**Kick-off: tunnel inspection robot**

Operators of utility tunnels send people in to look for heat, leaks and gas. They want a self-propelled inspection robot that hangs from a monorail and patrols unattended. We expect to build 50 a year.

**The track is given.** It is an aluminium I-section, 100 mm high and 120 wide, with 8 mm flanges and a 6 mm web, held from above by brackets no wider than itself. Level bends go down to 1.5 m radius. Slopes reach 10° and are entered on 2.5 m. The rail has no rack and no power, but small markers may be let into its underside. Each robot ships with a short training stretch that it must not be able to run off, even at full speed.

**What it must do**
- Travel at 1 m/s for six hours on a charge, then recharge unattended at its dock within four hours. On-board supply is 48 V, 300 W continuous.
- Stay within 190 mm of the rail's centreline in the tightest bend, and within 300 mm below the rail, payload excluded.
- Weigh no more than 45 kg, so that two people can lift it.
- Carry 5 kg of the customer's sensors, on a flange with four M6 on a 50 mm square and a 20 mm pilot.
- See ahead in visible light and heat, see behind, detect obstacles, and measure CO, O2, CH4 and H2S.
- Hold on a 10° slope without power, even if one driven wheel loses its grip or its drive.
- Let one person push a dead robot home, but stop when let go.
- Have an emergency stop in reach, and stop by itself if it overruns its patrol.
- Meet IP65. Tunnels drip.

**Money.** Parts and assembly should stay under €18,000 each, and all one-off tooling under €25,000.

## Design

**What the slope and the bend ask for**

My parts add up to about 52.8 kg, more than the 45 kg asked, so I size everything for 57.8 kg with payload. On a 10° slope that pulls with 57.8 × 9.81 × sin 10° = 98 N. This load sizes the motor, the brake and the grip.

The bend decides the layout. The equipment needs about 1 m of body. As one rigid car with supports about 600 mm apart, which shares the swing between inside and outside, it would sweep about 185 mm from the centreline and leave hardly any reserve. Worse, a drive fixed to that body at one support would stand asin(300/1,500) = 11.5° off the rail's tangent and would need a swivel of its own.

I therefore split it into two cars of 480 and 508 mm, with supports 235 and 240 mm apart. The drive is then only asin(117.5/1,500) = 4.5° off the tangent, and the treads can creep that much. The widest sweep is about 168 mm, at the charging receiver on car B's inner end.

**Getting grip on a plain rail**

The drive wheels run on top of the lower flange, while motor and gearbox sit inside the car below it. A yoke with a leg on each side of the rail joins the two levels, with a toothed belt in each leg over 199.5 mm centres. Motors up at the wheels would need two motors, two brakes and two more sealed housings, which the cost aim speaks against.

One 200 W servo of 0.64 N m drives a 10:1 right-angle gearbox, and the 24- and 30-tooth pulleys make it 12.5:1. At 3,000 rpm the 80 mm wheels run at 1.0 m/s. The pull is 0.64 × 12.5 × 0.9 / 0.04 = 180 N, against the 98 N of the slope.

Weight alone doesn't give the grip. About 200 N of car A rests on the drive wheels, and at a friction of 0.5 one tyre holds 50 N. So a sprung rocker presses two rollers up under the flange. Its spring gives about 320 N at 93 mm from the pivot, and the rollers stand at 48 mm, which makes 620 N. One tyre then holds (620 + 200) / 2 × 0.5 = 205 N. With the rocker at the end of its way, 400 N remain and one tyre holds 150 N.

The gearbox's output is one solid shaft with two ends. A differential would let the robot roll as soon as one tyre slipped. With the solid shaft, the 1 N m brake on the motor reaches either wheel and holds 1 × 12.5 / 0.04 = 310 N. The price is that each tread creeps by 47/1,500 = 3% in the tightest bend. Distance is therefore counted by a separate sprung measuring wheel, and tags in the rail mark home and the far end.

A wire from a knob on car A's inner end lifts the brake. The knob has no lock, and a spring draws it home when the hand lets go.

**Following the rail**

Three trolleys and the drive's guide plate each turn on a kingpin in two angular contact bearings under the deck. Each carries four guide rollers, with 1 mm of play a side. Rollers 120 mm apart need only 0.1 mm of extra width in the bend, and have 2; the rest is for the rail's paint and tolerance. Load wheels have polyurethane tyres moulded on aluminium hubs. If a wheel fails, bent stainless fingers catch the flange after a drop of 4.5 mm.

Between the cars the headings differ by about 30° in the bend. A drawbar with a Hooke's joint at each end shares this, and one fork also swivels so that the cars may roll apart. Power, signal and data cables make one turn round the bar for slack, inside a rubber bellows that seals but tows nothing. A steel tether backs up the bar.

**What carries, and what only keeps water out**

Each car hangs from an 8 mm milled 6061 deck, to which swivels, yoke and equipment are screwed. Nylon shells would creep under that load, so they enclose and carry only light things such as cameras. The payload hangs from metal too: four steel standoffs reach from the gearbox's seat through the belly pan to an aluminium plate. The pan is bonded on this plate, which closes the holes round the standoffs.

At 50 a year the tooling limit settles the shells. Ten large panels would each need an injection mould, so I have them sintered from PA12 and painted. Most are flat panels, cheaper to print, and are bonded on laps and mitres. Car B's shell is too long for the chamber I plan on, and gets a seam at 376 mm. The tooling money goes into the bellows and the two tyres, which need moulds. Decks, brackets and legs are milled, shafts and rollers turned, and channels and stops cut and bent from sheet.

The shells' foam gaskets are 3 mm thick, lie in 2 mm grooves and are squeezed by about a third. Camera barrels and gas heads pass through O-rings.

**Power, sensors and stopping**

The battery is 48 V, 15 Ah, so 720 Wh, or 120 W on average over six hours. Computer and cameras take 35 W of this, and the brake 9 W while it is held open. The battery lies flat in two channels under deck B, which leaves room for leads above it. An inductive receiver charges at 5 A, so a full charge takes about three hours.

The nose has a visible and a thermal camera, two ultrasonic rangers and four gas heads. The tail has a camera and a range camera.

The red button and a magnetic limit switch, which trips 80 mm past either end of the patrol, take away the drive's enable and the brake's current, then open two relays. Hydraulic buffers close the track. At full speed they are needed even if the switch works: the brake takes 57.8 / (2 × 310) = 0.093 m to stop the robot, and only 37 mm are left before the buffers. The robot brings 29 J at 1 m/s, and the motor's 540 N peak over 100 mm adds 54 J. Each buffer takes 100 J.

**Assembly and service**

Trolleys, guide plate and drive are built on the bench. The running gear's kingpins go down through the decks into their bearings, and the yoke is closed round its belts. The coupling with both bulkheads joins the cars. Leads are plugged while the cars are open. The nose and car B's shell slide on afterwards, each with one plug that mates by itself. The button's loop runs through car B's plug, so an open car B is switched off. To load the robot, I unscrew the buffer at the straight end, back the rocker off with its jack screw, hold the knob out and roll it on.

**Check against the brief**

- Speed: met on new tyres, 1.0 m/s, but **missed** on worn ones: 2 mm of wear leaves 76 mm wheels and 0.96 m/s at 3,000 rpm. Either the motor must be cleared for 3,150 rpm, or the belts' reduction must shrink.
- Six hours: to be tested; it holds if the average stays under 120 W. Otherwise the battery must grow, which adds weight.
- Recharge: about 3 h by calculation, or 3.5 h with computer and cameras on; the end of charge is to be tested. The dock's own half, with transmitter and magnets, isn't in the model yet and must be settled with the receiver.
- 300 W continuous: met by calculation. The slope takes 98 W at the wheels, or 109 W at the motor's shaft, plus 35 W for computer and cameras, which leaves room for losses and small loads. The battery gives 30 A, and the 15 A main fuse passes 720 W.
- Sweep: met, 168 mm. Depth below the rail: met, about 255 mm on the level and under 260 entering a slope.
- Mass: **missed**, about 52.8 kg against 45. The 62.4 kg I book for robot and training track is the target plus 17.4 kg of track; as sized, the pair comes to about 70 kg. At least 7.8 kg, and whatever a second brake adds, must come out of yoke, decks and running gear, and I have yet to work out where. Until then a lifting table carries the robot to the rail and stays under the open end until the buffer is back.
- Payload: flange and supply are provided. A flange in the sintered belly pan might creep under 5 kg over the years, and a load overhead can't wait for a test of that. The flange is therefore a 6 mm aluminium plate, screwed to the standoffs under the gearbox's seat, for about 0.3 kg more.
- Sensing: all functions are fitted; their performance is to be tested. Nothing in the model is explosion-protected, so I must ask the buyer before release whether methane can reach an explosive mixture in these tunnels.
- Holding on one wheel: met at a friction of 0.5. The slope's pull acts about 150 mm below the treads and can lift 98 × 150 / 235 = 63 N off the drive wheels, so at the worst rocker position one tyre holds (400 + 137) / 2 × 0.5 = 134 N against 98 N. Below a friction of 0.37 it slips, so wet rail must be tested; if the tyre doesn't hold there, the pressure spring must be stronger.
- Pushing by hand: provided, effort to be tested.
- Emergency stop and overrun: provided, to be tested. ISO 13850 asks for a red button, so its head is red and not the yellow of the insets beside it. It also asks for a yellow ground behind the head where practicable, so the floor of the button's recess, silver in the model, must still be painted yellow.
- Track ends: met by calculation, 83 J against 100 J.
- IP65: to be tested.
- Cost: not costed. One motor, sintered shells and bought drive parts serve it, but neither the €18,000 nor the €25,000 for tooling is shown; parts, assembly and the three moulds must be priced first.

Three trade-offs remain. Brake, motor shaft and gearbox are single, so the drive pulls against the closed brake before each patrol and the robot stays at its dock if it turns. If one fails on the way, the robot runs down the slope and gains 98 J a metre, soon too much for the buffers, so a second spring-applied brake must grip the rail itself as soon as measuring wheel and motor disagree. It must be sized for a wet rail, lifted by the same knob and tried apart from the first before each patrol; it adds weight. Until then safety against such a single failure is **missed**: where this brake fits beside the rail, how hard it must press and how one knob lifts both have yet to be worked out. The model below has neither this brake nor the weight saving. The brake holds up its release, while the weight saving doesn't if the buyer accepts the lifting table. The treads wear by creeping in bends and are renewed at 2 mm. The yoke stands 1 mm above the rail's top, so it passes brackets only if they stay between its legs, as the given ones do.

design.py (build123d, millimetres) builds the pieces and their assembly, and ends with product, the parts list, where each made piece names the folder of its shop programs. Its other words: bodies: what moves as one, the first standing still; joins: how the copies of a body hold; joints: a tree, each at 0 in the pose drawn; stops: copies that meet at the end of a range; couples: gears, screws, belts and cables; springs: their two ends; cables: drawn only; order: each copy with the way it comes from, and how far; show: about six seconds of the product at work; stands: false if it is held, hung or bolted down; mounted: what a wall, door or bench holds; slings: cloth or cord fast to two bodies; yearly: how many are made in a year; spec: the ratings, loads, sizes and flows of such a product; drives: what moves each axis; tools: tool points with their payload. Part 1 of 5:

FILE: design.py
"""Two-car monorail inspection robot.

X runs along the rail from the nose of car A, Z upward from the keel. Shells, decks and running gear keep the
product's heights in their own coordinates; car B's are turned half round, so that X runs in from its tail.
"""
import math
from collections import defaultdict
from functools import cache

from build123d import *


UP, DOWN, FORE, AFT, FAR, NEAR = map(Vector, [(0, 0, 1), (0, 0, -1), (-1, 0, 0), (1, 0, 0), (0, 1, 0), (0, -1, 0)])
SIDES = (1, -1)
ON_FLOOR = (Align.CENTER, Align.CENTER, Align.MIN)

# ISO metric threads: pitch, clearance hole, socket; ISO 4762 head and its counterbore; ISO 7380 head
PITCH = {3: 0.5, 4: 0.7, 5: 0.8, 6: 1, 8: 1.25, 10: 1.5, 12: 1.5, 16: 1.5}
CLEAR = {3: 3.4, 4: 4.5, 5: 5.5, 6: 6.6}
SOCKET = {3: 2.5, 4: 3, 5: 4, 6: 5}
CAP_HEAD = {3: 5.5, 4: 7, 5: 8.5, 6: 10}
COUNTERBORE = {3: 6.5, 4: 8, 5: 9.5, 6: 11}
BUTTON_HEAD = {3: (5.7, 1.65), 4: (7.6, 2.2), 5: (9.5, 2.75), 6: (10.5, 3.3)}
INSERT_HOLE = {3: 4, 4: 5.6, 6: 8}  # for knurled heat-set inserts
SUNK_HEAD = 2.24  # ISO 10642 head, in diameters
LEAD_IN = 0.5
SLIP = 0.04  # comes off a pilot or a pin that slides in
PRESS = 0.03  # goes on a pin that is pressed in
TIGHT = 0.01  # comes off a bore in which a bearing is pressed
EASY = 0.01  # a bearing's other ring slides: on a g6 pin, or in an H7 bore
FLOAT = 0.15  # end play of a pair of running bearings, so that no screw is tightened through their balls
CORD, CORD_GAP, CORD_ROOM = 2, 1.55, 2.8  # O-rings are squeezed by 22%, and fill 72% of their groove
CORD_LEAD, CORD_LEAD_ANGLE = 1.6, 18  # ISO 3601-2 lead-in on bore and head of a radial O-ring; its edges are smoothed, and the ring is greased
CORD_FLARE, CORD_FLOOR = CORD_LEAD * math.tan(math.radians(CORD_LEAD_ANGLE)), CORD_LEAD + CORD_ROOM
DOWEL, DOWEL_DEPTH, DOWEL_SLOT = 5, 7, 1  # the second of two dowels lies in a slot with so much play along it
# Bearings: bore, outside, width, shoulder of the inner ring
ROLLER_BEARING, WHEEL_BEARING, SHAFT_BEARING = (12, 24, 6, 15.8), (12, 28, 8, 17.1), (15, 35, 11, 21.4)

# The rail: a stretch of aluminium I-section track, closed by a buffer at either end
RAIL_Z, RAIL_H, RAIL_W, RAIL_FLANGE, RAIL_WEB = 256, 100, 120, 8, 6
RAIL_FROM, BEND_FROM = -250, 1260
BEND_R, BEND_ANGLE = 1500, 29  # the tightest bend of a track; into a slope of up to 10 degrees it bends on 2,500 or more, and its ends lie level
TRAVEL, PATROL = (-1590, 540), (-90, 540)  # the robot is rolled on and off at the straight end, whose buffer is unscrewed for this
OVERRUN, HOME = 80, 0  # a magnet this far past each end of the patrol opens the stop loop, 37 before the wheels meet a buffer; the dock stands at home
TAG, MAGNET = (20, 3), (10, 3)  # sunk in the rail's underside
# 57.8 kg with payload bring 29 J at full speed, and 54 J more if the drive still pushes at its peak: 830 N, and 250 MPa in a kingpin
BUFFER_STROKE, BUFFER_PAD, BUFFER_Y = 100, 12, 44
BUFFER_X, BUFFER_BODY, BUFFER_SCREWS = (-10, 33), 120, (8, 24)
CLEVIS_Y, CLEVIS_PLAY, BUFFER_WAY, BUFFER_TURNS = 12, 0.6, 160, 18  # how far a buffer slides on, and the turns that take its screws out of the web

# Stations along the rail
LENGTH, CAR_A, CAR_B = 1320, 480, 508
TROLLEY_X, TROLLEY_PITCH, DRIVE_X = 143, 240, 378
HITCH_Z, FORK_REACH = 102, 41
JOINT_A, JOINT_B = CAR_A + FORK_REACH, LENGTH - CAR_B - FORK_REACH
SWIVEL, GUIDE_SWIVEL, YAW, NOD, ROLL = 15, 6, 30, 15, 5  # ranges to each side

# The body's section, as (y, z) from the shoulder down to the belly
DECK_Z, SHOULDER_Z, BELLY_Z = 210, 272, 7
SHOULDER, CREASE, WIDEST, WAIST = (124, SHOULDER_Z), (151, DECK_Z), (154, 160), (151.5, 101)
STEP, KNEE, BILGE = (146, 90), (135, 47), (118, 16)
KEEL_KNEE, KEEL_BILGE = (146.5, 58), (121, 10)
NOTCH, NOTCH_X = [(150, 57.5), (139.5, 55.5), (137, 47), (128, 24.5), (150, 24)], 98
KEEL_EDGE = [(140, -7), (284, STEP[1])]  # (x, z): the slanting step behind the keel
SWEEP_FACET = [(KEEL_EDGE[1][0], *WAIST), (110, 146.4, 58), (230, 139.5, 55.5)]
NOSE_Y, CHIN, KEEL_X, NOSE_R = 125, (16, 38), 88, 4
FIN_FOOT_X, FIN_TOP_X, FIN_INSIDE = 180, 272, (122, 114)
LEDGE_FACET = [(9, NOSE_Y, 108), (152, NOSE_Y, DECK_Z), (FIN_FOOT_X, *CREASE)]
CORNER_FACET = [(9, NOSE_Y, 108), (76, 153, 131), (76, 147.5, 65)]
KNEE_FACET = [(76, 147.7, 65), (NOTCH_X, 146.3, 57), (58, 140, 47)]
END_TAPER, END_INSET = 31, 6
KEEL_PAD = (80, 150, 47, 2)  # flat for the gas heads: from x, to x, half width, height
WALL, FACE_WALL, SEAM = 4, 7, 0.2
RIM_LENGTH, RIM_INSET, LEDGE_Y, LEDGE_Z = 8, 20, 87, 190  # the shells' flanges
REBATE = (115, 44)  # each shell is bonded along its creases from flat panels, which are cheaper to print
BELLY_LAP, LAP_GAP, BOND_LINE = (72, 108, 32), 2, 0.15  # the sides are bonded with epoxy on a lap of the belly: from x, from y, up to z; its room at the far end
MITRE = 30  # from the bilge the seam leans inward by this angle, so that belly and side both end in a blunt edge
SHELL_DROP, SHELL_RAMP, SHELL_FLOAT = 2, 10, 2  # a shell slides on low, clear of its gasket, and a ramp lifts it at the last; only its rim sets it lengthwise
WAIST_X, LAP = 376, 12  # car B's shell is longer than the printer's chamber and has a seam here

# The end face, as (y, height) on its leaning plane
LEAN = math.atan2(CHIN[0], DECK_Z - CHIN[1])
END_FACE = Plane((DECK_Z * math.tan(LEAN), 0, 0), x_dir=NEAR, z_dir=(-math.cos(LEAN), 0, -math.sin(LEAN)))
BROW, BROW_Z, BROW_DEPTH, TONGUE = (184, 52), 175, 4, [(62, 152), (30, 122), (0, 118)]
JAW, JAW_DEPTH = [(29, 109), (42, 62), (92, 57), (99, 30)], 2
LENS, LENS_Z, LED_Z, LED_PITCH, PANE = (176, 34), 182, 183, 49, 3
UPPER_WINDOW, LOWER_WINDOW = [(0, 164), (41, 164), (28.5, 132), (0, 129)], [(0, 103), (24.5, 100.5), (39, 60), (0, 56)]
UPPER_EYE, LOWER_EYE, EYE_D = 147, 79, 29
DISC_AT, DISC_D, DISC_T, DISC_NECK, DISC_RING = (75, 101), 83, 8, 30, 40
BUMPER_AT, BUMPER_D, BUMPER_T = (105, 183), 20, 10
VENT_AT, VENT_D = (106, 62), 10
PAD_DEPTH, CAMERA_SCREWS, LIGHT_SCREWS = 13, 20.5, (72, 176)  # seats behind the face
CAMERA_L, CAMERA_SOCKET, CAMERA_PLUG, CAMERA_OUTLET = 30, 12, (15, 27), (20, 30)  # an angled M12 plug: diameter, length; its outlet: from the camera's back, from the axis

# Car B's side, as (x from the tail, z)
BADGE, BADGE_R = [(405, 205), (274, 205), (208, 123), (405, 123)], 6
INSET, INSET_R = [(206, 180), (187, 180), (102, 123), (177, 123)], 5
BADGE_SUNK, BADGE_PROUD, BADGE_BEVEL = 1.5, 1.5, 1.2
BUTTON_AT, BUTTON_D, BUTTON_FLOOR, BUTTON_HOLE, BUTTON_STROKE = (47, 185), 45, 116, 22.3, 4
BUTTON_RECESS = [(77, 158), (90, 143)]  # the corner of its floor, and of its rim

# Decks and bulkheads
DECK_T, DECK_Y, DECK_FROM, DECK_TONGUE = 8, 106, 58, 12
DECK_UNDER = DECK_Z - DECK_T
DECK_WEB, DECK_POCKETS, DECK_POCKET_Y = 4, [(196, 246), (280, 330), (436, 490)], 58
BULKHEAD_T, BULKHEAD_WEB, BULKHEAD_INSET, BULKHEAD_POCKET = 10, 6, 9, ((-76, 76), (36, 171))
GASKET_T, GASKET_GROOVE = 3, 2  # self-adhesive closed-cell EPDM foam, squeezed by a third
RIM_GASKET, DECK_GASKET = (11, 17), (88.5, 93.5)
SHELL_SCREW_Y, SHELL_SCREW_X, SHELL_SCREW_END = 98.5, (232, 295), 20
SHELL_SLOT = (3, 2.5)  # car B's long shell has slots for its far screws: their play, and the depth of their heads
RIM_SCREWS = [(s * y, z) for s in SIDES for y, z in ((130, 186), (98, 37))]
BULKHEAD_SCREWS = range(-75, 76, 30)

# Trolleys
WHEEL_D, WHEEL_W, WHEEL_Y, TREAD = 80, 28, 33, 6
RIM_GROOVE = (4, 1.5, 5)  # two key the tread to its rim: width, depth, from the rim's edge
AXLE_Z = RAIL_Z + RAIL_FLANGE + WHEEL_D / 2
BASE_X, BASE_Y, BASE_Z, BASE_FLOOR, BLOCK_Y, BLOCK_Z = 73, 92, 212, 228, 63, 244
HUMP_W, HUMP_Z, TROUGH_W, TROUGH_Z = 24, 252, 30, 224
CHEEK_T, CHEEK_FOOT, CHEEK_HEAD, CHEEK_TOP, CHEEK_RIM = 16, 72, 22, 332, 4
CHEEK_APEX, CHEEK_FLAT, CHEEK_R = 311, 54, (3, 7)  # its corners at the foot, and at the head
CHEEK_SCREW_X, CHEEK_SCREW_Z, CHEEK_DOWEL_X = 25, 223, 42
BOSS_D, BOSS_Y, BOSS_PILOT, BOSS_PCD, BOSS_ANGLES = 54, 50, (34, 3), 42, (-15, 195, 270)
HUB_BOSS, HUB_Y, AXLE_END = 28, 28, 12
AXLE_KEY = (4, 10, 40)  # DIN 6885 A: side, length, middle; by it the wheel holds its axle while the end screw is turned
END_WASHER = (18, 4.5)
ROLLER_D, ROLLER_L, ROLLER_LIFT = 30, 30, 3
GUIDE_PLAY, COUNTER_PLAY = 1, 0.5  # a painted rail at the top of EN 755-9 needs 121.3 in the bend, and has 122
ROLLER_X, ROLLER_Y = 60, (RAIL_W + ROLLER_D) / 2 + GUIDE_PLAY
COUNTER_Z = RAIL_Z - ROLLER_D / 2 - COUNTER_PLAY
COUNTER_WASHER, COUNTER_SEAT = (6.4, 17, 3), 6.5  # DIN 7349, sunk under the cheek
PIN_CAP, PIN_NECK, PIN_TOP, PIN_SPIGOT = (29, 4), 13, 50, (10, 12)
DROP_T, DROP_W, DROP_FINGER, DROP_REACH, DROP_Z = 3, 70, 9, 44, (246, 271.5)
DROP_SCREWS = [(s * 25, 252) for s in SIDES]
# Swivels
KINGPIN_HEAD, KINGPIN_SEAT, SWIVEL_D, SWIVEL_FLANGE, SWIVEL_PCD, SWIVEL_FOOT = (26, 3), 222, 44, (70, 8), 58, 176
SWIVEL_SEAL, SWIVEL_TOP = (25, 35, 4), BASE_Z - 0.5  # the housing stands proud of the deck, so that no water stands on its seal
STOP_R, STOP_PIN, STOP_SLOT = 45, 6, (6.6, 7.5)
KINGPIN_THREAD, KINGPIN_RELIEF = 12, (9.7, 4, 1)  # M12 x 1.5; its relief: diameter, width, corner radius
# The nut is set with threadlocker and tightened to 25 N m, no further: 10 kN, and 140 MPa in the relief. The split pin passes below it as a catch, at any angle of the nut
KINGPIN_NUT, NUT_WASHER, SPLIT_PIN = (18, 10.8), (13, 24, 2.5), 2.5  # ISO 4032: flats, height; ISO 7089: bore, outside, thickness

# The yoke
YOKE_L, YOKE_TOP, YOKE_R, LEG_Y, LEG_FACE, LEG_FOOT, TOWER_Y, FLARE_Z = 100, 357, 15, 97, 131, 42, 141, 240
YOKE_FROM, YOKE_TO = DRIVE_X - YOKE_L / 2, DRIVE_X + YOKE_L / 2
COVER_SCREW_X, COVER_BOSS, COVER_GASKET, COVER_GROOVE = 37, 8, 2, 1.4  # cover and pan keep the yoke's whole width down to the belly, for the shells' flat gaskets
COVER_SCREWS = [(347, 138, 16), (268, 138, 16), (218, 142, 20), (149, 147, 25), (77, 138, 16), (50, 134, 12)]  # z, seat, length
HOUSING_SIDE, HOUSING_Y, HOUSING_NOSE, HOUSING_PILOT, HOUSING_SCREWS = 64, 72, (44, 63), (42, 3), 23
CAP_D, CAP_T, CAP_PCD, DRIVE_SEAT_Y, TREAD_GROOVES = 36, 4, 26, 36, 48
SQUASH = 0.2  # the car's weight and the pressure spring flatten a drive tyre by this
# Its inside
POCKET_W, POCKET_Y, POCKET_PAST = 62, 107, 31
BELT_PITCH, BELT_W, BELT_TEETH, SMALL_PULLEY, LARGE_PULLEY, PULLEY_Y, PULLEY_W = 5, 15, 108, 24, 30, 110, 20
BELT_BACK, BELT_LAND, BELT_CENTRES = 1.17, 0.57, 199.5
GEAR_Z, GEAR_RATIO, GEAR_SIDE, GEAR_NOSE, GEAR_SCREWS = AXLE_Z - BELT_CENTRES, 10, 60, 68, 22
PULLEY_SEAT, COUPLING_SEAT, COUPLING_D, COUPLING_Y, COUPLING_SCREWS = 12, 14, 30, (32, 62), (40, 54)
IDLER_D, IDLER_W, IDLER_X, IDLER_Z, IDLER_TRAVEL = 40, 18, 22, 243, (-3, 2)  # takes up 2.7 of belt, whose length strays by 0.6
SLIDER_T, SLIDER_W, SLIDER_Y, SLIDER_X, SLIDER_ROWS = 6, 28, POCKET_Y - 2, -11, 7
BAR_T, BAR_Z, BAR_SCREWS, BAR_DOWEL, BAR_TIE = 14, 162, (168, 196), 182, 8
DECK_DOWEL, DECK_DOWEL_DEPTH, DECK_DOWEL_Y, SEAT_DOWEL_X = (6, 16), 9, 54, 38
SEAT_Z, PAN_SCREWS = (GEAR_Z - 46, GEAR_Z - 34), (35, 60)
PAYLOAD_PLATE, PAYLOAD_SCREWS, PAYLOAD_PILOT = (48, 74, 6), 25, (20, 3)  # bonded under the belly pan, with four M6 and a pilot
PAYLOAD_STANDOFF = (8, 50, 10, 12)  # M5, from the gear seat down to the plate, so that no nylon carries the payload: flats, length, stud, thread
PAYLOAD_TOP = SEAT_Z[0] - PAYLOAD_STANDOFF[1]
PAYLOAD_Z = PAYLOAD_TOP - PAYLOAD_PLATE[2]
CLIP_AT = (-39, 42)  # a P-clip under the gear seat keeps the cameras' leads off the coupling
MOTOR_L, MOTOR_PCD, MOTOR_PILOT, BRAKE_D, BRAKE_L, BRAKE_PCD, ENCODER_L = 92, 70, 50, 56, 29, 48, 14
MOTOR_TORQUE, MOTOR_RPM, EFFICIENCY = 0.64, 3000, 0.9
RELEASE_AT, RELEASE_STROKE, LEVER_Z = (88, 150), 10, 12  # a knob on bulkhead A pulls the brake's lever by a wire; it has no lock, so the brake is free only while a hand holds it
RELEASE_STUD, RELEASE_ROD, RELEASE_CLIP = 14, 46, (5, 11, 0.7)  # DIN 6799: groove, outside, thickness
RETURN_D, RETURN_WIRE, RETURN_COILS, RETURN_FREE, RETURN_FITTED = 9, 0.9, 10, 36, 28  # its spring draws the knob home with 10 to 23 N
# Guide plate and pressure rocker
PLATE_X, PLATE_Y, PLATE_NOSE, PLATE_UNDER, NOSE_UNDER, PLATE_BOSS = 76, 88, 146, 226, 232, 34
NOSE_CENTRE = -PLATE_NOSE + (PLATE_Y**2 + (PLATE_NOSE - PLATE_X) ** 2) / (2 * (PLATE_NOSE - PLATE_X))
NOSE_BEVEL, NOSE_STEP = 2, (-135, 84, 1)  # a round step in the nose's top: its centre, diameter and depth
ROCKER_Y, ROCKER_TAIL, ROCKER_Z, ROCKER_X, ROCKER_PIVOT, ROCKER_FLOOR = 27, 15, (231, 250), (-58, 74), (-48, 239), 228
PRESSURE_Z, ROCKER_PIN, ROCKER_PIN_SCREW = RAIL_Z - ROLLER_D / 2, (10, 88), 37
ROCKER_SWING = (-1.4, 3.6)  # the rollers give 1.2 to a thick flange, and follow 3 of wear; tyres are renewed at 2
TAIL_FROM, TAIL_TOP = 12, 248.5  # the rocker's tail rises as the tyres wear, and is lowered to clear the rail on a crest
JACK_X, JACK_STEP = 67, (59, 238)  # a screw keeps the rocker off the rail, and is run down to back the rollers off for loading
# 620 N at the rollers, 400 N at the end of their way. On a slope of 10 degrees 137 N of the car's weight are left, and at a friction of 0.5 one tyre alone holds 189 to 134 N:
# 1.9 to 1.4 times the 98 N with which robot and payload pull there
SPRING_X, SPRING_Z, SPRING_D, SPRING_WIRE, SPRING_COILS, SPRING_FREE = 45, (215, 247), 22, 3, 6, 48
# The odometer's arm swings on the rocker's pin: its wheel is pressed up with 8 N, and follows the rail 4.5 down and 6.5 up
ODOMETER_X, ODOMETER_Y, ODOMETER_D, ODOMETER_SCREWS = -112, -18, 32, (-91, -79)
ARM_X, ARM_Y, ARM_Z, ARM_SWING = (-97, -26), 8, (230, 248), (-4.1, 6.1)
ARM_SPRING_X, ARM_SPRING_Z, ARM_SPRING_D, ARM_SPRING_WIRE, ARM_SPRING_COILS, ARM_SPRING_FREE = -67, (216, 240), 8, 1, 10, 34

# The coupling
BELLOWS_ROOT, BELLOWS_CREST, BELLOWS_WALL, RIBS, RIB_PITCH, RIB_W = 102, 109, 2.5, 12, 21, 13
SHIELD = (71, 72, 78, 89, 84, 74, 68, 66, 67, 72, 80, 87, 89)  # the flange's radius every 15 degrees from the top
BOOT_LIP, BOOT_INSET, BOOT_SHOULDER, BOOT_L, BOOT_SPIGOT, RING_T, RING_W = 3, 12, 22, 32, 11, 2, 11
CROSS, FORK_GAP, FORK_LUG, FORK_R, FORK_BASE, FORK_SCREWS = 30, 32.2, 8.7, 13, 16, 18
DRAWBAR_D, DRAWBAR_WALL = 18, 2
SHOULDER_SCREW, ROLL_SCREW = (8, 10, 13, 5.5, 6, 11), (10, 20, 16, 7, 8, 13)  # ISO 7379: shoulder, its length, head, its height, thread, its length
ROLL_PILOT, BAR_END = 1.8, (4, 12)  # one fork swivels on the drawbar's end, so that the cars may roll apart; that end's collar and spigot
HARNESS, TETHER_END = 27, 14  # the cables and the tether pass the joints on the diagonals
HARNESS_STUD, HARNESS_PLUG = 10, 27  # each cable plugs into a socket on either bulkhead

# Fittings on the inner ends, as (y, z) of each car
SERVICE_SOCKET, BREATHER, ANTENNA = (-60, 182), (-100, 137), (105, 155)  # the socket stands midway between two of the deck's screws
CHARGER_Y, CHARGER_Z, CHARGER_T, CHARGER_SEAM, CHARGER_JACK = (74, 146), (17, 222), 52, 180, (-122, 165)
CHARGER_SCREWS, CHARGER_LEAD, CHARGER_NECK = [(-108, 62), (-108, 128)], (-108, 95), 18  # it plugs blind into a socket in the bulkhead
DOCK_SENSORS, DOCK_BARREL = (194, 44), 11  # their barrels go through the charger, and look outward at two magnets on the dock

# Electrics
DRIVER_AT, DRIVER_SIZE, DRIVER_SCREWS = (250, -47), (110, 70, 28), (47, 27)
CONTROL_BOARD, POWER_BOARD, LIGHT_BOARD, BOARD_T, BOARD_EDGE, STANDOFF = (100, 70), (130, 90), (160, 28), 1.6, 5, 8
CONTROL_A_AT, DECK_GLAND, TAG_X = (250, 45), (314, 45), TROLLEY_X + TROLLEY_PITCH / 2
LIMIT_Y = 48  # the limit switch stands beside the tag reader
GAS_X, GAS_HEADS, GAS_HEAD_D, GAS_SEAT = 115, (-33, -11, 11, 33), 16, 16
# A shell's leads end in a plug that mates with a socket under the deck as the shell slides on
PLUG_X, SOCKET_X, MATE_Y, MATE_Z, MATE_SCREW_Y, MATE_PITCH = (60, 80), (80 + SHELL_FLOAT, 104), 38, 170, 44, 11
CHANNEL_T, CHANNEL_X, CHANNEL_Y, CHANNEL_Z, CHANNEL_LIPS = 2, (84, 440), 85, 39, (62, 42)
CHANNEL_SCREW_X, CHANNEL_SCREW_Y = (100, TAG_X, 425), 71
PEG_X, PEG_D = (92, 180, 310, 430), 4.2  # car B's shell slides on these by its ledges
CABLE_WINDOWS = [((100, 162), (108, 182)), ((205, 292), (166, 190))]
BATTERY_X, BATTERY_SIZE, BATTERY_SCREWS, FOOT_Y = 325, (240, 156, 115), 100, 58
COMPUTER_X, COMPUTER_SIZE, COMPUTER_FEET = 146, (100, 150, 50), 38  # 13 clear of the plug of the tail's lower camera
POWER_AT, CONTROL_B_AT, CONVERTERS_AT, CONVERTER_SIZE = (355, 125), (220, 125), [(380, 120), (270, 120)], (74, 74, 28)
# Where the plugs stand on the boards
CONTROL_PORTS = [(42, 0), *[(x, y) for y in (26, -26) for x in (-30, -10, 10, 30)]]
POWER_PORTS = {"trunk": (42, 37), "24 V": (-8, 37), "12 V": (-36, 37), "limit": (-57, 20), "control": (-57, 0), "sense": (-57, -20), "computer": (-30, -36), "stop": (0, -37)}
EDGE_PORTS = {"drive": 13, "battery": -7.5, "charger": -27}  # the heavy plugs lie flat along the power board's inner edge, clear of the shell's rim
PLUG_H, TERMINAL_H = 10, 19  # of a mated plug, and of a screw terminal
COMPUTER_LEAD_DROP = 31  # the computer's plug lies flat at the power board's lower edge, and its lead leaves downward
LIGHT_PORT = (24, 0)


def facing(at, way, x=None):
    """The place of a round piece: its origin at a point, its Z along a way."""
    return Location(Plane(origin=at, z_dir=way, x_dir=x))


def circle_points(pcd, angles):
    return [(pcd / 2 * math.cos(math.radians(a)), pcd / 2 * math.sin(math.radians(a))) for a in angles]


def corners(x, y, about=(0, 0)):
    return [(about[0] + i * x, about[1] + j * y) for i in SIDES for j in SIDES]


def both_sides(half):
    """A symmetric outline from its right half."""
    return [*half, *[(-a, b) for a, b in reversed(half) if a]]


def polygon(points, plane=Plane.XY, radius=0):
    area = sum(a[0] * b[1] - b[0] * a[1] for a, b in zip(points, [*points[1:], points[0]]))
    with BuildSketch(plane) as sketch:
        Polygon(*(points if area > 0 else points[::-1]), align=None)
        if radius:
            fillet(sketch.vertices(), radius)
    return sketch.sketch


def rectangle(xs, ys, plane=Plane.XY, radius=0):
    return polygon([(xs[0], ys[0]), (xs[1], ys[0]), (xs[1], ys[1]), (xs[0], ys[1])], plane, radius)


def level(z):
    return Plane.XY.offset(z)


def flank(y):
    """The plane across Y at y, with (x, z) on it."""
    return Plane.XZ.offset(-y)


def station(x):
    """The plane across X at x, with (y, z) on it."""
    return Plane.YZ.offset(x)


def block(xs, ys, zs, radius=0, mode=Mode.ADD):
    extrude(rectangle(xs, ys, level(zs[0]), radius), zs[1] - zs[0], dir=UP, mode=mode)


def rod(at, way, d, length, mode=Mode.ADD):
    with Locations(facing(at, way)):
        Cylinder(d / 2, length, align=ON_FLOOR, mode=mode)


def turning(*steps):
    """Half section of a round piece about Z, from corners (diameter, z) or (diameter, z, chamfer)."""
    points, line = [Vector(s[0] / 2, s[1]) for s in steps], []
    for k, (point, step) in enumerate(zip(points, steps)):
        beside = points[k - 1], points[(k + 1) % len(points)]
        line += [point + (other - point).normalized() * step[2] for other in beside] if len(step) > 2 else [point]
    return polygon([(p.X, p.Y) for p in line], Plane.XZ)


def sink(points, out, *steps):
    """Holes whose mouths lie at points and face out; steps are (diameter, depth)."""
    with BuildPart(mode=Mode.PRIVATE) as tool:
        revolve(turning((0, 0), *[(d, -depth) for d, depth in steps], *[(0, -steps[-1][1])] * (steps[-1][0] > 0)), Axis.Z)
    with Locations(*[facing(p, out) for p in points]):
        add(tool.part, mode=Mode.SUBTRACT)


def drilled(points, out, d, depth):
    sink(points, out, (d, 0), (d, depth))


def reamed(points, out, d, depth, blind=False):
    """With a lead-in; a blind one ends in the drill's point."""
    point = [(d - 0.2, depth), (d - 0.2, depth + 1), (0, depth + 1 + 0.3 * (d - 0.2))] if blind else []
    sink(points, out, (d + 2 * LEAD_IN, 0), (d, LEAD_IN), (d, depth), *point)


def located(points, out, d, depth):
    """For two dowels that stand in another piece: a round hole, and a slot that points at it and takes up their pitch."""
    first, second = map(Vector, points)
    reamed([first], out, d, depth, blind=True)
    with BuildSketch(Plane(second, x_dir=first - second, z_dir=out)) as slot:
        SlotCenterToCenter(DOWEL_SLOT, d + SLIP)
    extrude(slot.sketch, depth, dir=-out, mode=Mode.SUBTRACT)


def tapped(points, out, d, depth):
    """Blind: the tap drill goes two pitches past the thread."""
    core, floor = d - PITCH[d], depth + 2 * PITCH[d]
    sink(points, out, (d, 0), (d, depth), (core, depth), (core, floor), (0, floor + 0.3 * core))


def countersunk(points, out, screw, depth):
    d, head = CLEAR[screw], SUNK_HEAD * screw
    sink(points, out, (head, 0), (d, (head - d) / 2), (d, depth))


def counterbored(points, out, screw, seat, depth, d=None):
    d = d or COUNTERBORE[screw]
    sink(points, out, (d, 0), (d, seat), (CLEAR[screw], seat), (CLEAR[screw], depth))


def insert_holes(points, out, screw, length):
    drilled(points, out, INSERT_HOLE[screw], length + 1)


# ---------------------------------------------------------------- shells


@cache
def flank_arc():
    """Centre and radius of the body's curved side."""
    arc = Edge.make_three_point_arc(CREASE, WIDEST, WAIST)
    return arc.arc_center, arc.radius


def flank_y(z):
    centre, radius = flank_arc()
    return centre.X + math.sqrt(radius**2 - (z - centre.Y) ** 2)


def body_section(x, inset=0, keel=False, below=None):
    """The body across X: sloping shoulders, curved sides, a step, and a crowned belly."""
    lower = [(flank_y(KEEL_KNEE[1]), KEEL_KNEE[1]), KEEL_BILGE] if keel else [WAIST, STEP, KNEE, BILGE]
    with BuildSketch(station(x)) as sketch:
        with BuildLine():
            for s in SIDES:
                Line((s * SHOULDER[0], SHOULDER_Z), (s * CREASE[0], DECK_Z))
                ThreePointArc(*[(s * y, z) for y, z in (CREASE, WIDEST, lower[0])])
                Polyline(*[(s * y, z) for y, z in lower])
            Line(SHOULDER, (-SHOULDER[0], SHOULDER_Z))
            ThreePointArc(lower[-1], (0, 0 if keel else BELLY_Z), (-lower[-1][0], lower[-1][1]))
        make_face()
        if inset:
            offset(amount=-inset, kind=Kind.INTERSECTION)
        if below:
            Rectangle(400, 2 * below, mode=Mode.INTERSECT)
    return sketch.sketch


def outside_of(facet, side, inset=0):
    """All that lies outside the plane through three points, on one side of the body."""
    a, b, c = (Vector(x, side * y, z) for x, y, z in facet)
    normal = (b - a).cross(c - a).normalized()
    normal *= math.copysign(1, normal.Y * side)
    return Solid.make_box(1600, 1600, 400, Plane(a - normal * inset, z_dir=normal).shift_origin(a - normal * inset)).moved(
        Location(Plane(a, z_dir=normal).from_local_coords((-800, -800, 0)) - a))


def carve_nose(inset=0, face=0):
    """Cuts the end face, chin, corner facets, ledges, fins and the channel between them."""
    top, far = DECK_Z - inset, 200
    slope = CHIN[1] / (KEEL_X - CHIN[0])
    lift, fin = inset * math.hypot(1, slope), inset * math.hypot(FIN_TOP_X - FIN_FOOT_X, SHOULDER_Z - DECK_Z) / (SHOULDER_Z - DECK_Z)
    split(bisect_by=END_FACE.offset(-face), keep=Keep.BOTTOM)
    extrude(polygon([(0, KEEL_X * slope + lift), (KEEL_X + 20, -20 * slope + lift), (0, -20)], Plane.XZ), far, both=True, mode=Mode.SUBTRACT)
    rise = (FIN_TOP_X - FIN_FOOT_X) / (SHOULDER_Z - DECK_Z)
    extrude(polygon([(-1, top), (FIN_FOOT_X + fin - inset * rise, top), (FIN_TOP_X + fin + 10 * rise, SHOULDER_Z + 10), (-1, SHOULDER_Z + 10)], Plane.XZ), far, both=True, mode=Mode.SUBTRACT)
    lean = (FIN_INSIDE[0] - FIN_INSIDE[1]) / (SHOULDER_Z - DECK_Z)
    extrude(polygon(both_sides([(FIN_INSIDE[0] + inset, top), (FIN_INSIDE[1] + inset - 10 * lean, SHOULDER_Z + 10)]), station(-1)), 2 * CAR_B, dir=AFT, mode=Mode.SUBTRACT)
    for s in SIDES:
        beside = Solid.make_box(FIN_TOP_X, 60, top, Plane((-1, s * (NOSE_Y - inset + 30) - 30, 0)))
        add(beside & outside_of(LEDGE_FACET, s, inset), mode=Mode.SUBTRACT)
        add(outside_of(CORNER_FACET, s, inset), mode=Mode.SUBTRACT)


@cache
def skin(length):
    """A car's outside as one solid."""
    taper = length - END_TAPER
    with BuildPart(mode=Mode.PRIVATE) as behind_keel:
        extrude(polygon([*KEEL_EDGE, (KEEL_EDGE[1][0], 120), (length, 120), (length, KEEL_EDGE[0][1])], Plane.XZ), 170, both=True)
    with BuildPart() as hull:
        extrude(body_section(0, keel=True), taper, dir=AFT)
        for s in SIDES:  # the notch above the keel, and the facet that sweeps up from it
            extrude(polygon([(s * y, z) for y, z in NOTCH], station(NOTCH_X)), length, dir=AFT, mode=Mode.SUBTRACT)
            reach = Solid.make_box(KEEL_EDGE[1][0] - NOTCH_X, 60, 60, Plane((NOTCH_X, s * 150 - 30, NOTCH[1][1] - 1)))
            add((reach & outside_of(SWEEP_FACET, s)) - behind_keel.part, mode=Mode.SUBTRACT)
        with BuildPart(mode=Mode.SUBTRACT):  # behind the keel the lower side steps in
            add(behind_keel.part)
            flare = Vector(WAIST) * 3 - Vector(STEP) * 2
            with BuildSketch(station(0)):
                with BuildLine():
                    Polyline(*both_sides([BILGE, KNEE, STEP, (flare.X, flare.Y)]))
                    ThreePointArc(BILGE, (0, BELLY_Z), (-BILGE[0], BILGE[1]))
                make_face()
            extrude(amount=length, dir=AFT, mode=Mode.SUBTRACT)
        loft([body_section(taper), body_section(length, END_INSET)], ruled=True)
        carve_nose()
        for s in SIDES:
            add(outside_of(KNEE_FACET, s), mode=Mode.SUBTRACT)
        on_face = lambda e: all(abs(END_FACE.to_local_coords(Vector(v)).Z) < 0.01 for v in e.vertices())
        on_top = lambda e: all(abs(v.Z - DECK_Z) < 0.01 and abs(abs(v.Y) - NOSE_Y) < 0.01 for v in e.vertices())
        fillet([e for e in hull.edges() if on_top(e) or on_face(e) and e.center().Z > LEDGE_FACET[0][2]], NOSE_R - 1)
        block(KEEL_PAD[:2], (-KEEL_PAD[2], KEEL_PAD[2]), (-1, KEEL_PAD[3]), 4, Mode.SUBTRACT)
    return hull.part


@cache
def room():
    """What a shell leaves free inside, clear of the ledge that carries the deck."""
    with BuildPart() as inside:
        extrude(body_section(0, WALL, below=SHOULDER_Z - 20), CAR_B, dir=AFT)
        carve_nose(WALL, FACE_WALL)
        block((DECK_FROM - SHELL_FLOAT - 2, CAR_B), (-FIN_INSIDE[0] + 12, FIN_INSIDE[0] - 12), (LEDGE_Z, DECK_Z), mode=Mode.SUBTRACT)
    return inside.part


def shell_screws(length):
    return [(x, s * SHELL_SCREW_Y) for x in (*SHELL_SCREW_X, length - SHELL_SCREW_END) for s in SIDES]


def deck_gasket_outline(z, end, room=0):
    """A strip along both ledges and across the front."""
    (inner, outer), front = DECK_GASKET, DECK_FROM + DECK_TONGUE + 2
    return polygon([(end, -outer - room), (front - room, -outer - room), (front - room, outer + room), (end, outer + room),
                    (end, inner - room), (front + outer - inner + room, inner - room), (front + outer - inner + room, room - inner), (end, room - inner)], level(z))


def ledge_gasket_outline(z, y, room=0):
    """A straight strip on each ledge of the rear shell."""
    half = (DECK_GASKET[1] - DECK_GASKET[0]) / 2 + room
    return rectangle((YOKE_TO + SEAM + GASKET_GROOVE, CAR_A - BULKHEAD_T - GASKET_GROOVE), (y - half, y + half), level(z))


def rim_gasket_outline(x, room=0):
    """A strip round the rim that turns in under the deck, where the deck's gasket butts on it."""
    (outer, inner), top = RIM_GASKET, DECK_UNDER - GASKET_GROOVE + GASKET_T
    with BuildPart(mode=Mode.PRIVATE) as strip:
        extrude(body_section(x, outer - room, below=top + room), 1, dir=AFT)
        extrude(body_section(x, inner + room, below=top + outer - inner - room), 1, dir=AFT, mode=Mode.SUBTRACT)
        block((x, x + 1), (room - DECK_GASKET[0], DECK_GASKET[0] - room), (HITCH_Z, DECK_Z), mode=Mode.SUBTRACT)
    return strip.faces().sort_by(Axis.X)[0]


def hollow(length, start, end, rims):
    """The stretch of a car's skin from start to end, hollowed between rims and opened for the deck."""
    add(skin(length))
    block((start, end), (-200, 200), (-1, 300), mode=Mode.INTERSECT)
    add(room() & Solid.make_box(rims[1] - rims[0], 400, 300, Plane((rims[0], -200, 0))), mode=Mode.SUBTRACT)
    extrude(body_section(KEEL_X + 80, RIM_INSET, below=LEDGE_Z), length, dir=AFT, mode=Mode.SUBTRACT)
    block((DECK_FROM + DECK_TONGUE + 10, length + 20), (-LEDGE_Y, LEDGE_Y), (LEDGE_Z - 2, DECK_Z), mode=Mode.SUBTRACT)
    lip, front = DECK_Z - WALL + 0.2, DECK_FROM - SHELL_FLOAT  # the deck's tongue hooks in under the roof's ramp
    ramp = [(front, lip), (DECK_FROM, lip), (DECK_FROM + SHELL_RAMP, lip + SHELL_DROP), (DECK_FROM + SHELL_RAMP, DECK_Z + 1)]
    extrude(polygon([(front, DECK_UNDER), *ramp, (length, DECK_Z + 1), (length, DECK_UNDER)], Plane.XZ), DECK_Y + 0.3, both=True, mode=Mode.SUBTRACT)
    insert_holes([(x, y, DECK_UNDER) for x, y in shell_screws(length) if start < x < end] or [(length + 50, 0, 0)], UP, 4, 8)


def deck_groove(length):
    extrude(deck_gasket_outline(DECK_UNDER, length, 0.6), GASKET_GROOVE, dir=DOWN, mode=Mode.SUBTRACT)


def rim_groove(x, into):
    extrude(rim_gasket_outline(x, 0.6), GASKET_GROOVE, dir=into, mode=Mode.SUBTRACT)


def bulkhead_seat(length):
    x = length - BULKHEAD_T
    for y, z in RIM_SCREWS:
        rod((x, y, z), FORE, 12, 14)
    extrude(body_section(x, BULKHEAD_INSET - 0.3, below=DECK_UNDER + SHELL_DROP + 0.3), 2 * BULKHEAD_T, dir=AFT, mode=Mode.SUBTRACT)
    rim_groove(x, FORE)
    insert_holes([(x, y, z) for y, z in RIM_SCREWS], AFT, 4, 8)


def on_face(y, height, depth=0):
    return END_FACE.from_local_coords((y, height, -depth))


def window_outline(half, eye, plane):
    with BuildSketch(plane) as sketch:
        with BuildLine():
            for s in SIDES:
                Line(*[(s * y, z) for y, z in half[1:3]])
            for middle, (y, z) in ((half[0], half[1]), (half[3], half[2])):
                Line((-y, z), (y, z)) if middle[1] == z else ThreePointArc((-y, z), middle, (y, z))
        make_face()
        fillet(sketch.vertices(), 3)
        with Locations((0, eye)):
            Circle(EYE_D / 2 + 0.2, mode=Mode.SUBTRACT)
    return sketch.sketch


def face_recesses():
    """The brow round the lights and the upper window, and the jaw round the lower one."""
    with BuildSketch(END_FACE) as brow:
        with Locations((0, BROW_Z)):
            RectangleRounded(*BROW, 7)
        add(polygon(both_sides(TONGUE)))
        with Locations(*[(s * DISC_AT[0], DISC_AT[1]) for s in SIDES]):
            Circle(DISC_D / 2 + 5, mode=Mode.SUBTRACT)
    with BuildSketch(END_FACE) as jaw:
        add(polygon(both_sides(JAW), radius=3))
        with Locations(*[(s * DISC_AT[0], DISC_AT[1]) for s in SIDES]):
            Circle(DISC_D / 2 + 3, mode=Mode.SUBTRACT)
    return brow.sketch, jaw.sketch


def sealed_bores(points, out, d, depth):
    """For round heads of diameter d, each with an O-ring behind a lead-in."""
    gland = d + 2 * CORD_GAP
    sink(points, out, (gland + 2 * CORD_FLARE, 0), (gland, CORD_LEAD), (gland, CORD_FLOOR), (d + 0.4, CORD_FLOOR), (d + 0.4, depth))


def mate_screws(xs, z):
    return [(round(sum(xs) / 2), s * MATE_SCREW_Y, z) for s in SIDES]


def end_face():
    """Recesses, reflectors, eyes and vents, with the seats of the cameras and the light board behind them."""
    out = END_FACE.z_dir
    behind = END_FACE.offset(1 - FACE_WALL)
    extrude(rectangle((-27, 27), (LOWER_EYE - 19, UPPER_EYE + 19), behind, 4), PAD_DEPTH + 1 - FACE_WALL, dir=-out)
    for s in SIDES:
        rod(on_face(s * LIGHT_SCREWS[0], LIGHT_SCREWS[1], FACE_WALL - 1), -out, 9, PAD_DEPTH + 1 - FACE_WALL)
    for outline, depth in zip(face_recesses(), (BROW_DEPTH, JAW_DEPTH)):
        extrude(outline, depth, dir=-out, mode=Mode.SUBTRACT)
    sink([on_face(k * LED_PITCH, LED_Z, BROW_DEPTH) for k in (-1, 0, 1)], out, (26, 0), (18, FACE_WALL - BROW_DEPTH + 1))
    sealed_bores([on_face(0, z, PAD_DEPTH) for z in (UPPER_EYE, LOWER_EYE)], -out, EYE_D, PAD_DEPTH + 1)
    for s in SIDES:
        rod(on_face(s * VENT_AT[0], VENT_AT[1], 3), -out, 14, 9)
    sink([on_face(s * VENT_AT[0], VENT_AT[1]) for s in SIDES], out, (VENT_D + 2, 0), (VENT_D + 2, 2.5), (INSERT_HOLE[6], 2.5), (INSERT_HOLE[6], 13))
    seats = [on_face(s * y, z, PAD_DEPTH) for s in SIDES for y, z in ((CAMERA_SCREWS, UPPER_EYE), (CAMERA_SCREWS, LOWER_EYE), LIGHT_SCREWS)]
    insert_holes(seats, -out, 3, 5)


@cache
def hull(length):
    """A car's shell from its end face to the yoke, or to the waist, before it is cut into panels."""
    with BuildPart() as shell:
        if length == CAR_A:
            end = YOKE_FROM - SEAM
            hollow(length, -1, end, (0, end - RIM_LENGTH))
            rim_groove(end, FORE)
        else:
            hollow(length, -1, WAIST_X, (0, length))
        deck_groove(length)
    return shell.part


@cache
def panel_zones():
    """What belongs to the end panel, which sits in a rebate, and to the belly; the rest is the two sides."""
    edge, top = NOSE_R - 1, (-1, DECK_FROM + DECK_TONGUE + 10)
    slope, lean = CHIN[1] / (KEEL_X - CHIN[0]), math.tan(math.radians(MITRE))
    chin = KEEL_X * slope + WALL * math.hypot(1, slope)
    with BuildPart(mode=Mode.PRIVATE) as mitres:  # they run out on the chin's inner face
        for s in SIDES:
            extrude(polygon([(s * BILGE[0], BILGE[1]), (s * BILGE[0], REBATE[1]), (s * (BILGE[0] - (REBATE[1] - BILGE[1]) * lean), REBATE[1])], station(2 * CHIN[0])), CAR_B, dir=AFT)
        extrude(polygon([(0, 0), (chin / slope, 0), (0, chin)], Plane.XZ), 2 * BILGE[0], both=True, mode=Mode.SUBTRACT)
    with BuildPart() as belly:
        block((0, CAR_B), (-BILGE[0], BILGE[0]), (-1, REBATE[1]))
        add(mitres.part, mode=Mode.SUBTRACT)
    with BuildPart() as end:
        extrude(rectangle((-REBATE[0], REBATE[0]), (0, SHOULDER_Z), END_FACE), FACE_WALL + 1, dir=-END_FACE.z_dir)
        split(bisect_by=level(REBATE[1]), keep=Keep.TOP)  # it stands on the belly's flat edge, between the sides
        extrude(rectangle((-NOSE_Y - 10, NOSE_Y + 10), (0, SHOULDER_Z), END_FACE.offset(1)), edge + 1, dir=-END_FACE.z_dir)
        block(top, (-REBATE[0], REBATE[0]), (LEDGE_Z - 1, SHOULDER_Z))
        block(top, (edge - NOSE_Y, NOSE_Y - edge), (DECK_Z - WALL, SHOULDER_Z))
    return end.part, belly.part


def end_panel(length):
    add(hull(length) & panel_zones()[0])
    end_face()
    insert_holes(mate_screws(PLUG_X, LEDGE_Z), DOWN, 3, 5)


def belly_panel(length):
    end, belly = panel_zones()
    add((hull(length) & belly) - end)
    start, inner, top = BELLY_LAP
    long = (YOKE_FROM - SEAM - RIM_LENGTH if length == CAR_A else WAIST_X - LAP) - LAP_GAP - start
    with BuildPart(mode=Mode.PRIVATE) as laps:  # they locate the sides
        extrude(body_section(start, WALL - 1, below=top), long, dir=AFT)
        add(belly, mode=Mode.INTERSECT)
        extrude(body_section(start, WALL + BOND_LINE, below=top), long, dir=AFT)
        extrude(body_section(start, WALL + 3), long, dir=AFT, mode=Mode.SUBTRACT)
        block((0, length), (-inner, inner), (0, top), mode=Mode.SUBTRACT)
    add(laps.part)


def side_panel(length, side):
    add((hull(length) & Solid.make_box(CAR_B, 200, 300, Plane((-1, 100 * side - 100, -1)))) - panel_zones())


def make_nose_panel():
    out = END_FACE.z_dir
    with BuildPart() as panel:
        end_panel(CAR_A)
        for s in SIDES:
            rod(on_face(s * BUMPER_AT[0], BUMPER_AT[1], 1), -out, 14, 11)
            with Locations(facing(on_face(s * DISC_AT[0], DISC_AT[1]), out)):
                add(make_ring(DISC_RING - 0.4, DISC_RING - 0.4 + 2 * CORD_ROOM, -CORD_GAP, 0), mode=Mode.SUBTRACT)
        insert_holes([on_face(s * BUMPER_AT[0], BUMPER_AT[1]) for s in SIDES], out, 6, 8)
        drilled([on_face(s * DISC_AT[0], DISC_AT[1]) for s in SIDES], out, DISC_NECK + 0.5, FACE_WALL + 1)
    return panel.part


def make_nose_belly():
    with BuildPart() as panel:
        belly_panel(CAR_A)
        block((GAS_X - 24, GAS_X + 24), (-47, 47), (BELLY_Z, GAS_SEAT), 4)  # seat of the gas module
        sealed_bores([(GAS_X, y, GAS_SEAT) for y in GAS_HEADS], UP, GAS_HEAD_D, GAS_SEAT)
        insert_holes([(GAS_X + s * 18, 0, GAS_SEAT) for s in SIDES], UP, 4, 8)
    return panel.part


def make_far_nose_side():
    with BuildPart() as panel:
        side_panel(CAR_A, 1)
    return panel.part


def make_near_nose_side():
    return mirror(make_far_nose_side(), Plane.XZ)


def make_rear_shell():
    start = YOKE_TO + SEAM
    with BuildPart() as shell:
        hollow(CAR_A, start, CAR_A + 1, (start + RIM_LENGTH, CAR_A - 26))
        for s in SIDES:
            extrude(ledge_gasket_outline(DECK_UNDER, s * sum(DECK_GASKET) / 2, 0.6), GASKET_GROOVE, dir=DOWN, mode=Mode.SUBTRACT)
        rim_groove(start, AFT)
        bulkhead_seat(CAR_A)
    return shell.part


def side_plate(outline, radius, side, sunk, proud, room=0):
    """A plate that follows the curved side."""
    centre, r = flank_arc()
    with BuildPart(mode=Mode.PRIVATE) as plate:
        with BuildSketch(Plane.XZ):
            add(polygon(outline, radius=radius))
            if room:
                offset(amount=room)
        extrude(amount=2 * WIDEST[0], dir=FAR * side)
        rod((0, side * centre.X, centre.Y), AFT, 2 * (r + proud), CAR_B, Mode.INTERSECT)
        rod((0, side * centre.X, centre.Y), AFT, 2 * (r - sunk), CAR_B, Mode.SUBTRACT)
    return plate.part


def badge_recesses():
    for s in SIDES:
        for outline, radius in ((BADGE, BADGE_R), (INSET, INSET_R)):
            add(side_plate(outline, radius, s, BADGE_SUNK, 2 * BADGE_PROUD, 0.3), mode=Mode.SUBTRACT)

def button_recess():
    (floor_x, floor_z), (rim_x, rim_z) = BUTTON_RECESS
    loft([rectangle((-40, floor_x), (floor_z, 260), flank(BUTTON_FLOOR), 12), rectangle((-40, rim_x), (rim_z, 260), flank(NOSE_Y + 0.5), 24)], ruled=True, mode=Mode.SUBTRACT)
    drilled([(BUTTON_AT[0], BUTTON_FLOOR - WALL, BUTTON_AT[1])], FAR, 33, 36)  # room for the nut


def make_tail_panel():
    with BuildPart() as panel:
        end_panel(CAR_B)  # with the same lights, windows and vents as the nose
        button_recess()
    return panel.part


def make_tail_belly():
    with BuildPart() as panel:
        belly_panel(CAR_B)
    return panel.part


def make_near_tail_side():
    rim_x, rim_z = BUTTON_RECESS[1]
    with BuildPart() as panel:
        side_panel(CAR_B, 1)
        backing = Solid.make_box(rim_x + WALL, NOSE_Y - BUTTON_FLOOR + 2 * WALL, DECK_Z, Plane((0, BUTTON_FLOOR - WALL, rim_z - WALL)))
        add(room() & backing)  # closes the wall behind the button's recess
        button_recess()
        drilled([(BUTTON_AT[0], NOSE_Y, BUTTON_AT[1])], FAR, BUTTON_HOLE, NOSE_Y - BUTTON_FLOOR + WALL + 1)
        badge_recesses()
    return panel.part


def make_far_tail_side():
    with BuildPart() as panel:
        side_panel(CAR_B, -1)
        badge_recesses()
    return panel.part


def make_waist_shell():
    with BuildPart() as shell:
        hollow(CAR_B, WAIST_X, CAR_B + 1, (0, CAR_B - 26))
        deck_groove(CAR_B)
        bulkhead_seat(CAR_B)
        with BuildPart():  # the lap that the panels are bonded to
            extrude(body_section(WAIST_X + 1, WALL - 1, below=LEDGE_Z - 4), LAP - 1, dir=AFT)
            extrude(body_section(WAIST_X - LAP, WALL + BOND_LINE, below=LEDGE_Z - 4), 2 * LAP, dir=AFT)
            extrude(body_section(WAIST_X - LAP, WALL + 3), 2 * LAP, dir=AFT, mode=Mode.SUBTRACT)
        badge_recesses()
    return shell.part


def make_near_badge():
    with BuildPart() as badge:
        add(side_plate(BADGE, BADGE_R, 1, BADGE_SUNK, BADGE_PROUD))
        chamfer(badge.faces().sort_by(SortBy.AREA)[-2:].sort_by(Axis.Y)[-1].edges(), BADGE_BEVEL)
    return badge.part


def make_far_badge():
    return mirror(make_near_badge(), Plane.XZ)


def make_near_inset():
    with BuildPart() as inset:
        add(side_plate(INSET, INSET_R, 1, BADGE_SUNK, BADGE_PROUD))
        chamfer(inset.faces().sort_by(SortBy.AREA)[-2:].sort_by(Axis.Y)[-1].edges(), BADGE_BEVEL)
    return inset.part


def make_far_inset():
    return mirror(make_near_inset(), Plane.XZ)


def make_light_lens():
    with BuildPart() as lens:
        with BuildSketch():
            with Locations((0, LENS_Z)):
                RectangleRounded(*LENS, 5)
        extrude(amount=PANE)
    return lens.part


def make_upper_window():
    with BuildPart() as window:
        extrude(window_outline(UPPER_WINDOW, UPPER_EYE, Plane.XY), PANE, dir=UP)
    return window.part


def make_lower_window():
    with BuildPart() as window:
        extrude(window_outline(LOWER_WINDOW, LOWER_EYE, Plane.XY), PANE, dir=UP)
    return window.part


def make_rim_gasket():
    with BuildPart() as gasket:
        extrude(rim_gasket_outline(0), GASKET_T, dir=AFT)
    return gasket.part


def make_nose_gasket():
    with BuildPart() as gasket:
        extrude(deck_gasket_outline(0, YOKE_FROM - SEAM - GASKET_GROOVE), GASKET_T, dir=UP)
    return gasket.part


def make_ledge_gasket():
    with BuildPart() as gasket:
        extrude(ledge_gasket_outline(0, 0), GASKET_T, dir=UP)
    return gasket.part


def make_tail_gasket():
    with BuildPart() as gasket:
        extrude(deck_gasket_outline(0, CAR_B - BULKHEAD_T - GASKET_GROOVE), GASKET_T, dir=UP)
    return gasket.part


def yoke_outline(y, foot=LEG_FOOT):
    """The yoke's leg seen from the side, about the drive axle."""
    with BuildSketch(flank(y)) as sketch:
        add(rectangle((-YOKE_L / 2, YOKE_L / 2), (foot, YOKE_TOP)))
        fillet(sketch.vertices().group_by(Axis.Y)[-1], YOKE_R)
    return sketch.sketch


def belt_pocket(y, bay=True):
    """Round both pulleys, with a bay for the idler."""
    with BuildSketch(flank(y)) as sketch:
        add(rectangle((-POCKET_W / 2, POCKET_W / 2), (GEAR_Z - POCKET_PAST, AXLE_Z + POCKET_PAST), radius=9))
        if bay:
            with Locations((IDLER_X + IDLER_TRAVEL[1], IDLER_Z)):
                Circle(IDLER_D / 2 + 1.5)
    return sketch.sketch


def cover_screws(y):
    return [(s * COVER_SCREW_X, y, z) for z, *_ in COVER_SCREWS for s in SIDES]


def make_yoke_cover():
    with BuildPart() as cover:
        extrude(body_section(-YOKE_L / 2, below=DECK_Z), YOKE_L, dir=AFT)
        extrude(polygon([(0, DECK_Z), CREASE, (TOWER_Y, FLARE_Z), (TOWER_Y, YOKE_TOP), (0, YOKE_TOP)], station(-YOKE_L / 2)), YOKE_L, dir=AFT)
        extrude(yoke_outline(LEG_FACE), 40, dir=FAR, mode=Mode.INTERSECT)
        fillet(cover.edges().filter_by(Axis.X).filter_by(lambda e: e.center().Y > TOWER_Y - 1 and DECK_Z - 1 < e.center().Z < FLARE_Z + 1), 30)
        extrude(yoke_outline(LEG_FACE, LEG_FOOT + 2), COVER_GROOVE, dir=FAR, mode=Mode.SUBTRACT)  # the gasket runs out to the edges, where the rims' gaskets cross it
        for at in cover_screws(LEG_FACE):  # the screws clamp through these, and not through the gasket
            rod(at, FAR, COVER_BOSS, COVER_GROOVE)
        extrude(belt_pocket(LEG_FACE, bay=False), 6, dir=FAR, mode=Mode.SUBTRACT)
        extrude(rectangle((-29, 29), (108, 205), flank(LEG_FACE), 6), 16, dir=FAR, mode=Mode.SUBTRACT)
        for z, seat, _ in COVER_SCREWS:
            counterbored([(s * COVER_SCREW_X, seat + 25, z) for s in SIDES], FAR, 5, 25, 50, COUNTERBORE[6])
    return cover.part


def make_yoke_gasket():
    with BuildPart() as gasket:
        extrude(yoke_outline(0, LEG_FOOT + 2), COVER_GASKET, dir=FAR)
        extrude(belt_pocket(0), COVER_GASKET, dir=FAR, mode=Mode.SUBTRACT)
        drilled(cover_screws(COVER_GASKET), FAR, COVER_BOSS, COVER_GASKET)
    return gasket.part


def make_pan_gasket():
    """Under a leg's foot."""
    with BuildPart() as gasket:
        block((-YOKE_L / 2, YOKE_L / 2), (LEG_Y, LEG_FACE - 0.5), (0, GASKET_T))
    return gasket.part


def payload_screws(z):
    return [(x, y, z) for x, y in corners(PAYLOAD_SCREWS, PAYLOAD_SCREWS)]


def pan_screws(z):
    return [(x, y, z) for x, y in corners(*PAN_SCREWS)]


def make_payload_plate():
    half_x, half_y, t = PAYLOAD_PLATE
    with BuildPart() as plate:
        block((-half_x, half_x), (-half_y, half_y), (PAYLOAD_Z, PAYLOAD_TOP), 10)
        sink([(0, 0, PAYLOAD_Z)], DOWN, (PAYLOAD_PILOT[0] + 1, 0), (PAYLOAD_PILOT[0], LEAD_IN), PAYLOAD_PILOT)
        drilled(payload_screws(PAYLOAD_Z), DOWN, 6, t)  # M6
        countersunk(pan_screws(PAYLOAD_Z), DOWN, 5, t)
    return plate.part


def make_belly_pan():
    half_x, half_y, _ = PAYLOAD_PLATE
    with BuildPart() as pan:
        extrude(body_section(-YOKE_L / 2, below=LEG_FOOT - GASKET_GROOVE), YOKE_L, dir=AFT)
        extrude(body_section(WALL - YOKE_L / 2, WALL), YOKE_L - 2 * WALL, dir=AFT, mode=Mode.SUBTRACT)
        with BuildPart(mode=Mode.SUBTRACT):
            extrude(body_section(-YOKE_L / 2, RIM_INSET), YOKE_L, dir=AFT)
            block((-YOKE_L, YOKE_L), (-LEG_Y, LEG_Y), (0, LEG_FOOT), mode=Mode.INTERSECT)
        block((-half_x, half_x), (-half_y, half_y), (0, PAYLOAD_TOP + WALL), 10)  # a flat floor on the payload's plate
        for at in payload_screws(PAYLOAD_TOP + 1):  # closed room for the ends of the payload's screws
            rod(at, UP, 14, 10)
        block((-YOKE_L, YOKE_L), (-YOKE_L, YOKE_L), (-1, PAYLOAD_TOP), mode=Mode.SUBTRACT)
        drilled(payload_screws(PAYLOAD_TOP), DOWN, 7, 2 * WALL)
        drilled(pan_screws(PAYLOAD_TOP), DOWN, 15, 2 * WALL)  # wide enough for the pan's slanting way on
    return pan.part


# ---------------------------------------------------------------- decks and bulkheads


def swivel_screws(x, z):
    return [(x + a, b, z) for a, b in circle_points(SWIVEL_PCD, (45, 135, 225, 315))]


def deck(length, swivels):
    """The plate that a car hangs by, from swivels at these x."""
    block((DECK_FROM, length), (-DECK_Y, DECK_Y), (DECK_UNDER, DECK_Z), 2)
    block((DECK_FROM, DECK_FROM + DECK_TONGUE), (-DECK_Y, DECK_Y), (DECK_Z - WALL, DECK_Z), mode=Mode.SUBTRACT)
    for x in swivels:
        reamed([(x, 0, DECK_Z)], UP, SWIVEL_D, DECK_T)
        countersunk(swivel_screws(x, DECK_Z), UP, 5, DECK_T)
        reamed([(x - STOP_R, 0, DECK_Z)], UP, STOP_PIN, DECK_T)
    drilled(mate_screws(SOCKET_X, DECK_Z), UP, 3, DECK_T)  # M3
    countersunk(bulkhead_screws(length, DECK_Z), UP, 4, DECK_T)


def bulkhead_screws(length, z):
    return [(length - BULKHEAD_T / 2, y, z) for y in BULKHEAD_SCREWS]


def bar_top_screws(x, z):
    return [(x, y, z) for y in (-72, -36, 36, 72)]


def board_screws(size, about=(0, 0)):
    return corners(size[0] / 2 - BOARD_EDGE, size[1] / 2 - BOARD_EDGE, about)


BAR_X = [s * (YOKE_L - BAR_T) / 2 for s in SIDES]


def deck_dowels(x, z):
    return [(x + BAR_X[0], s * DECK_DOWEL_Y, z) for s in SIDES]


def make_deck_a():
    with BuildPart() as plate:
        deck(CAR_A, (TROLLEY_X, DRIVE_X))
        countersunk([(x, y, DECK_Z) for x, y in shell_screws(CAR_A)], UP, 4, DECK_T)
        for s in SIDES:  # the yoke's legs pass here
            block((YOKE_FROM - 4, YOKE_TO + 4), sorted((s * (LEG_Y - SEAM), s * 2 * DECK_Y)), (DECK_UNDER, DECK_Z), 3.5, Mode.SUBTRACT)
        for x in BAR_X:
            countersunk(bar_top_screws(DRIVE_X + x, DECK_Z), UP, 5, DECK_T)
        reamed(deck_dowels(DRIVE_X, DECK_Z), UP, DECK_DOWEL[0], DECK_T)
        countersunk([(x, y, DECK_Z) for x, y in corners(*DRIVER_SCREWS, DRIVER_AT)], UP, 4, DECK_T)
        drilled([(x, y, DECK_Z) for x, y in board_screws(CONTROL_BOARD, CONTROL_A_AT)], UP, 3, DECK_T)  # M3
        drilled([(*DECK_GLAND, DECK_Z)], UP, 12, DECK_T)  # M12 x 1.5
    return plate.part


def channel_screws(z, sides=SIDES):
    return [(x, s * CHANNEL_SCREW_Y, z) for x in CHANNEL_SCREW_X for s in sides]
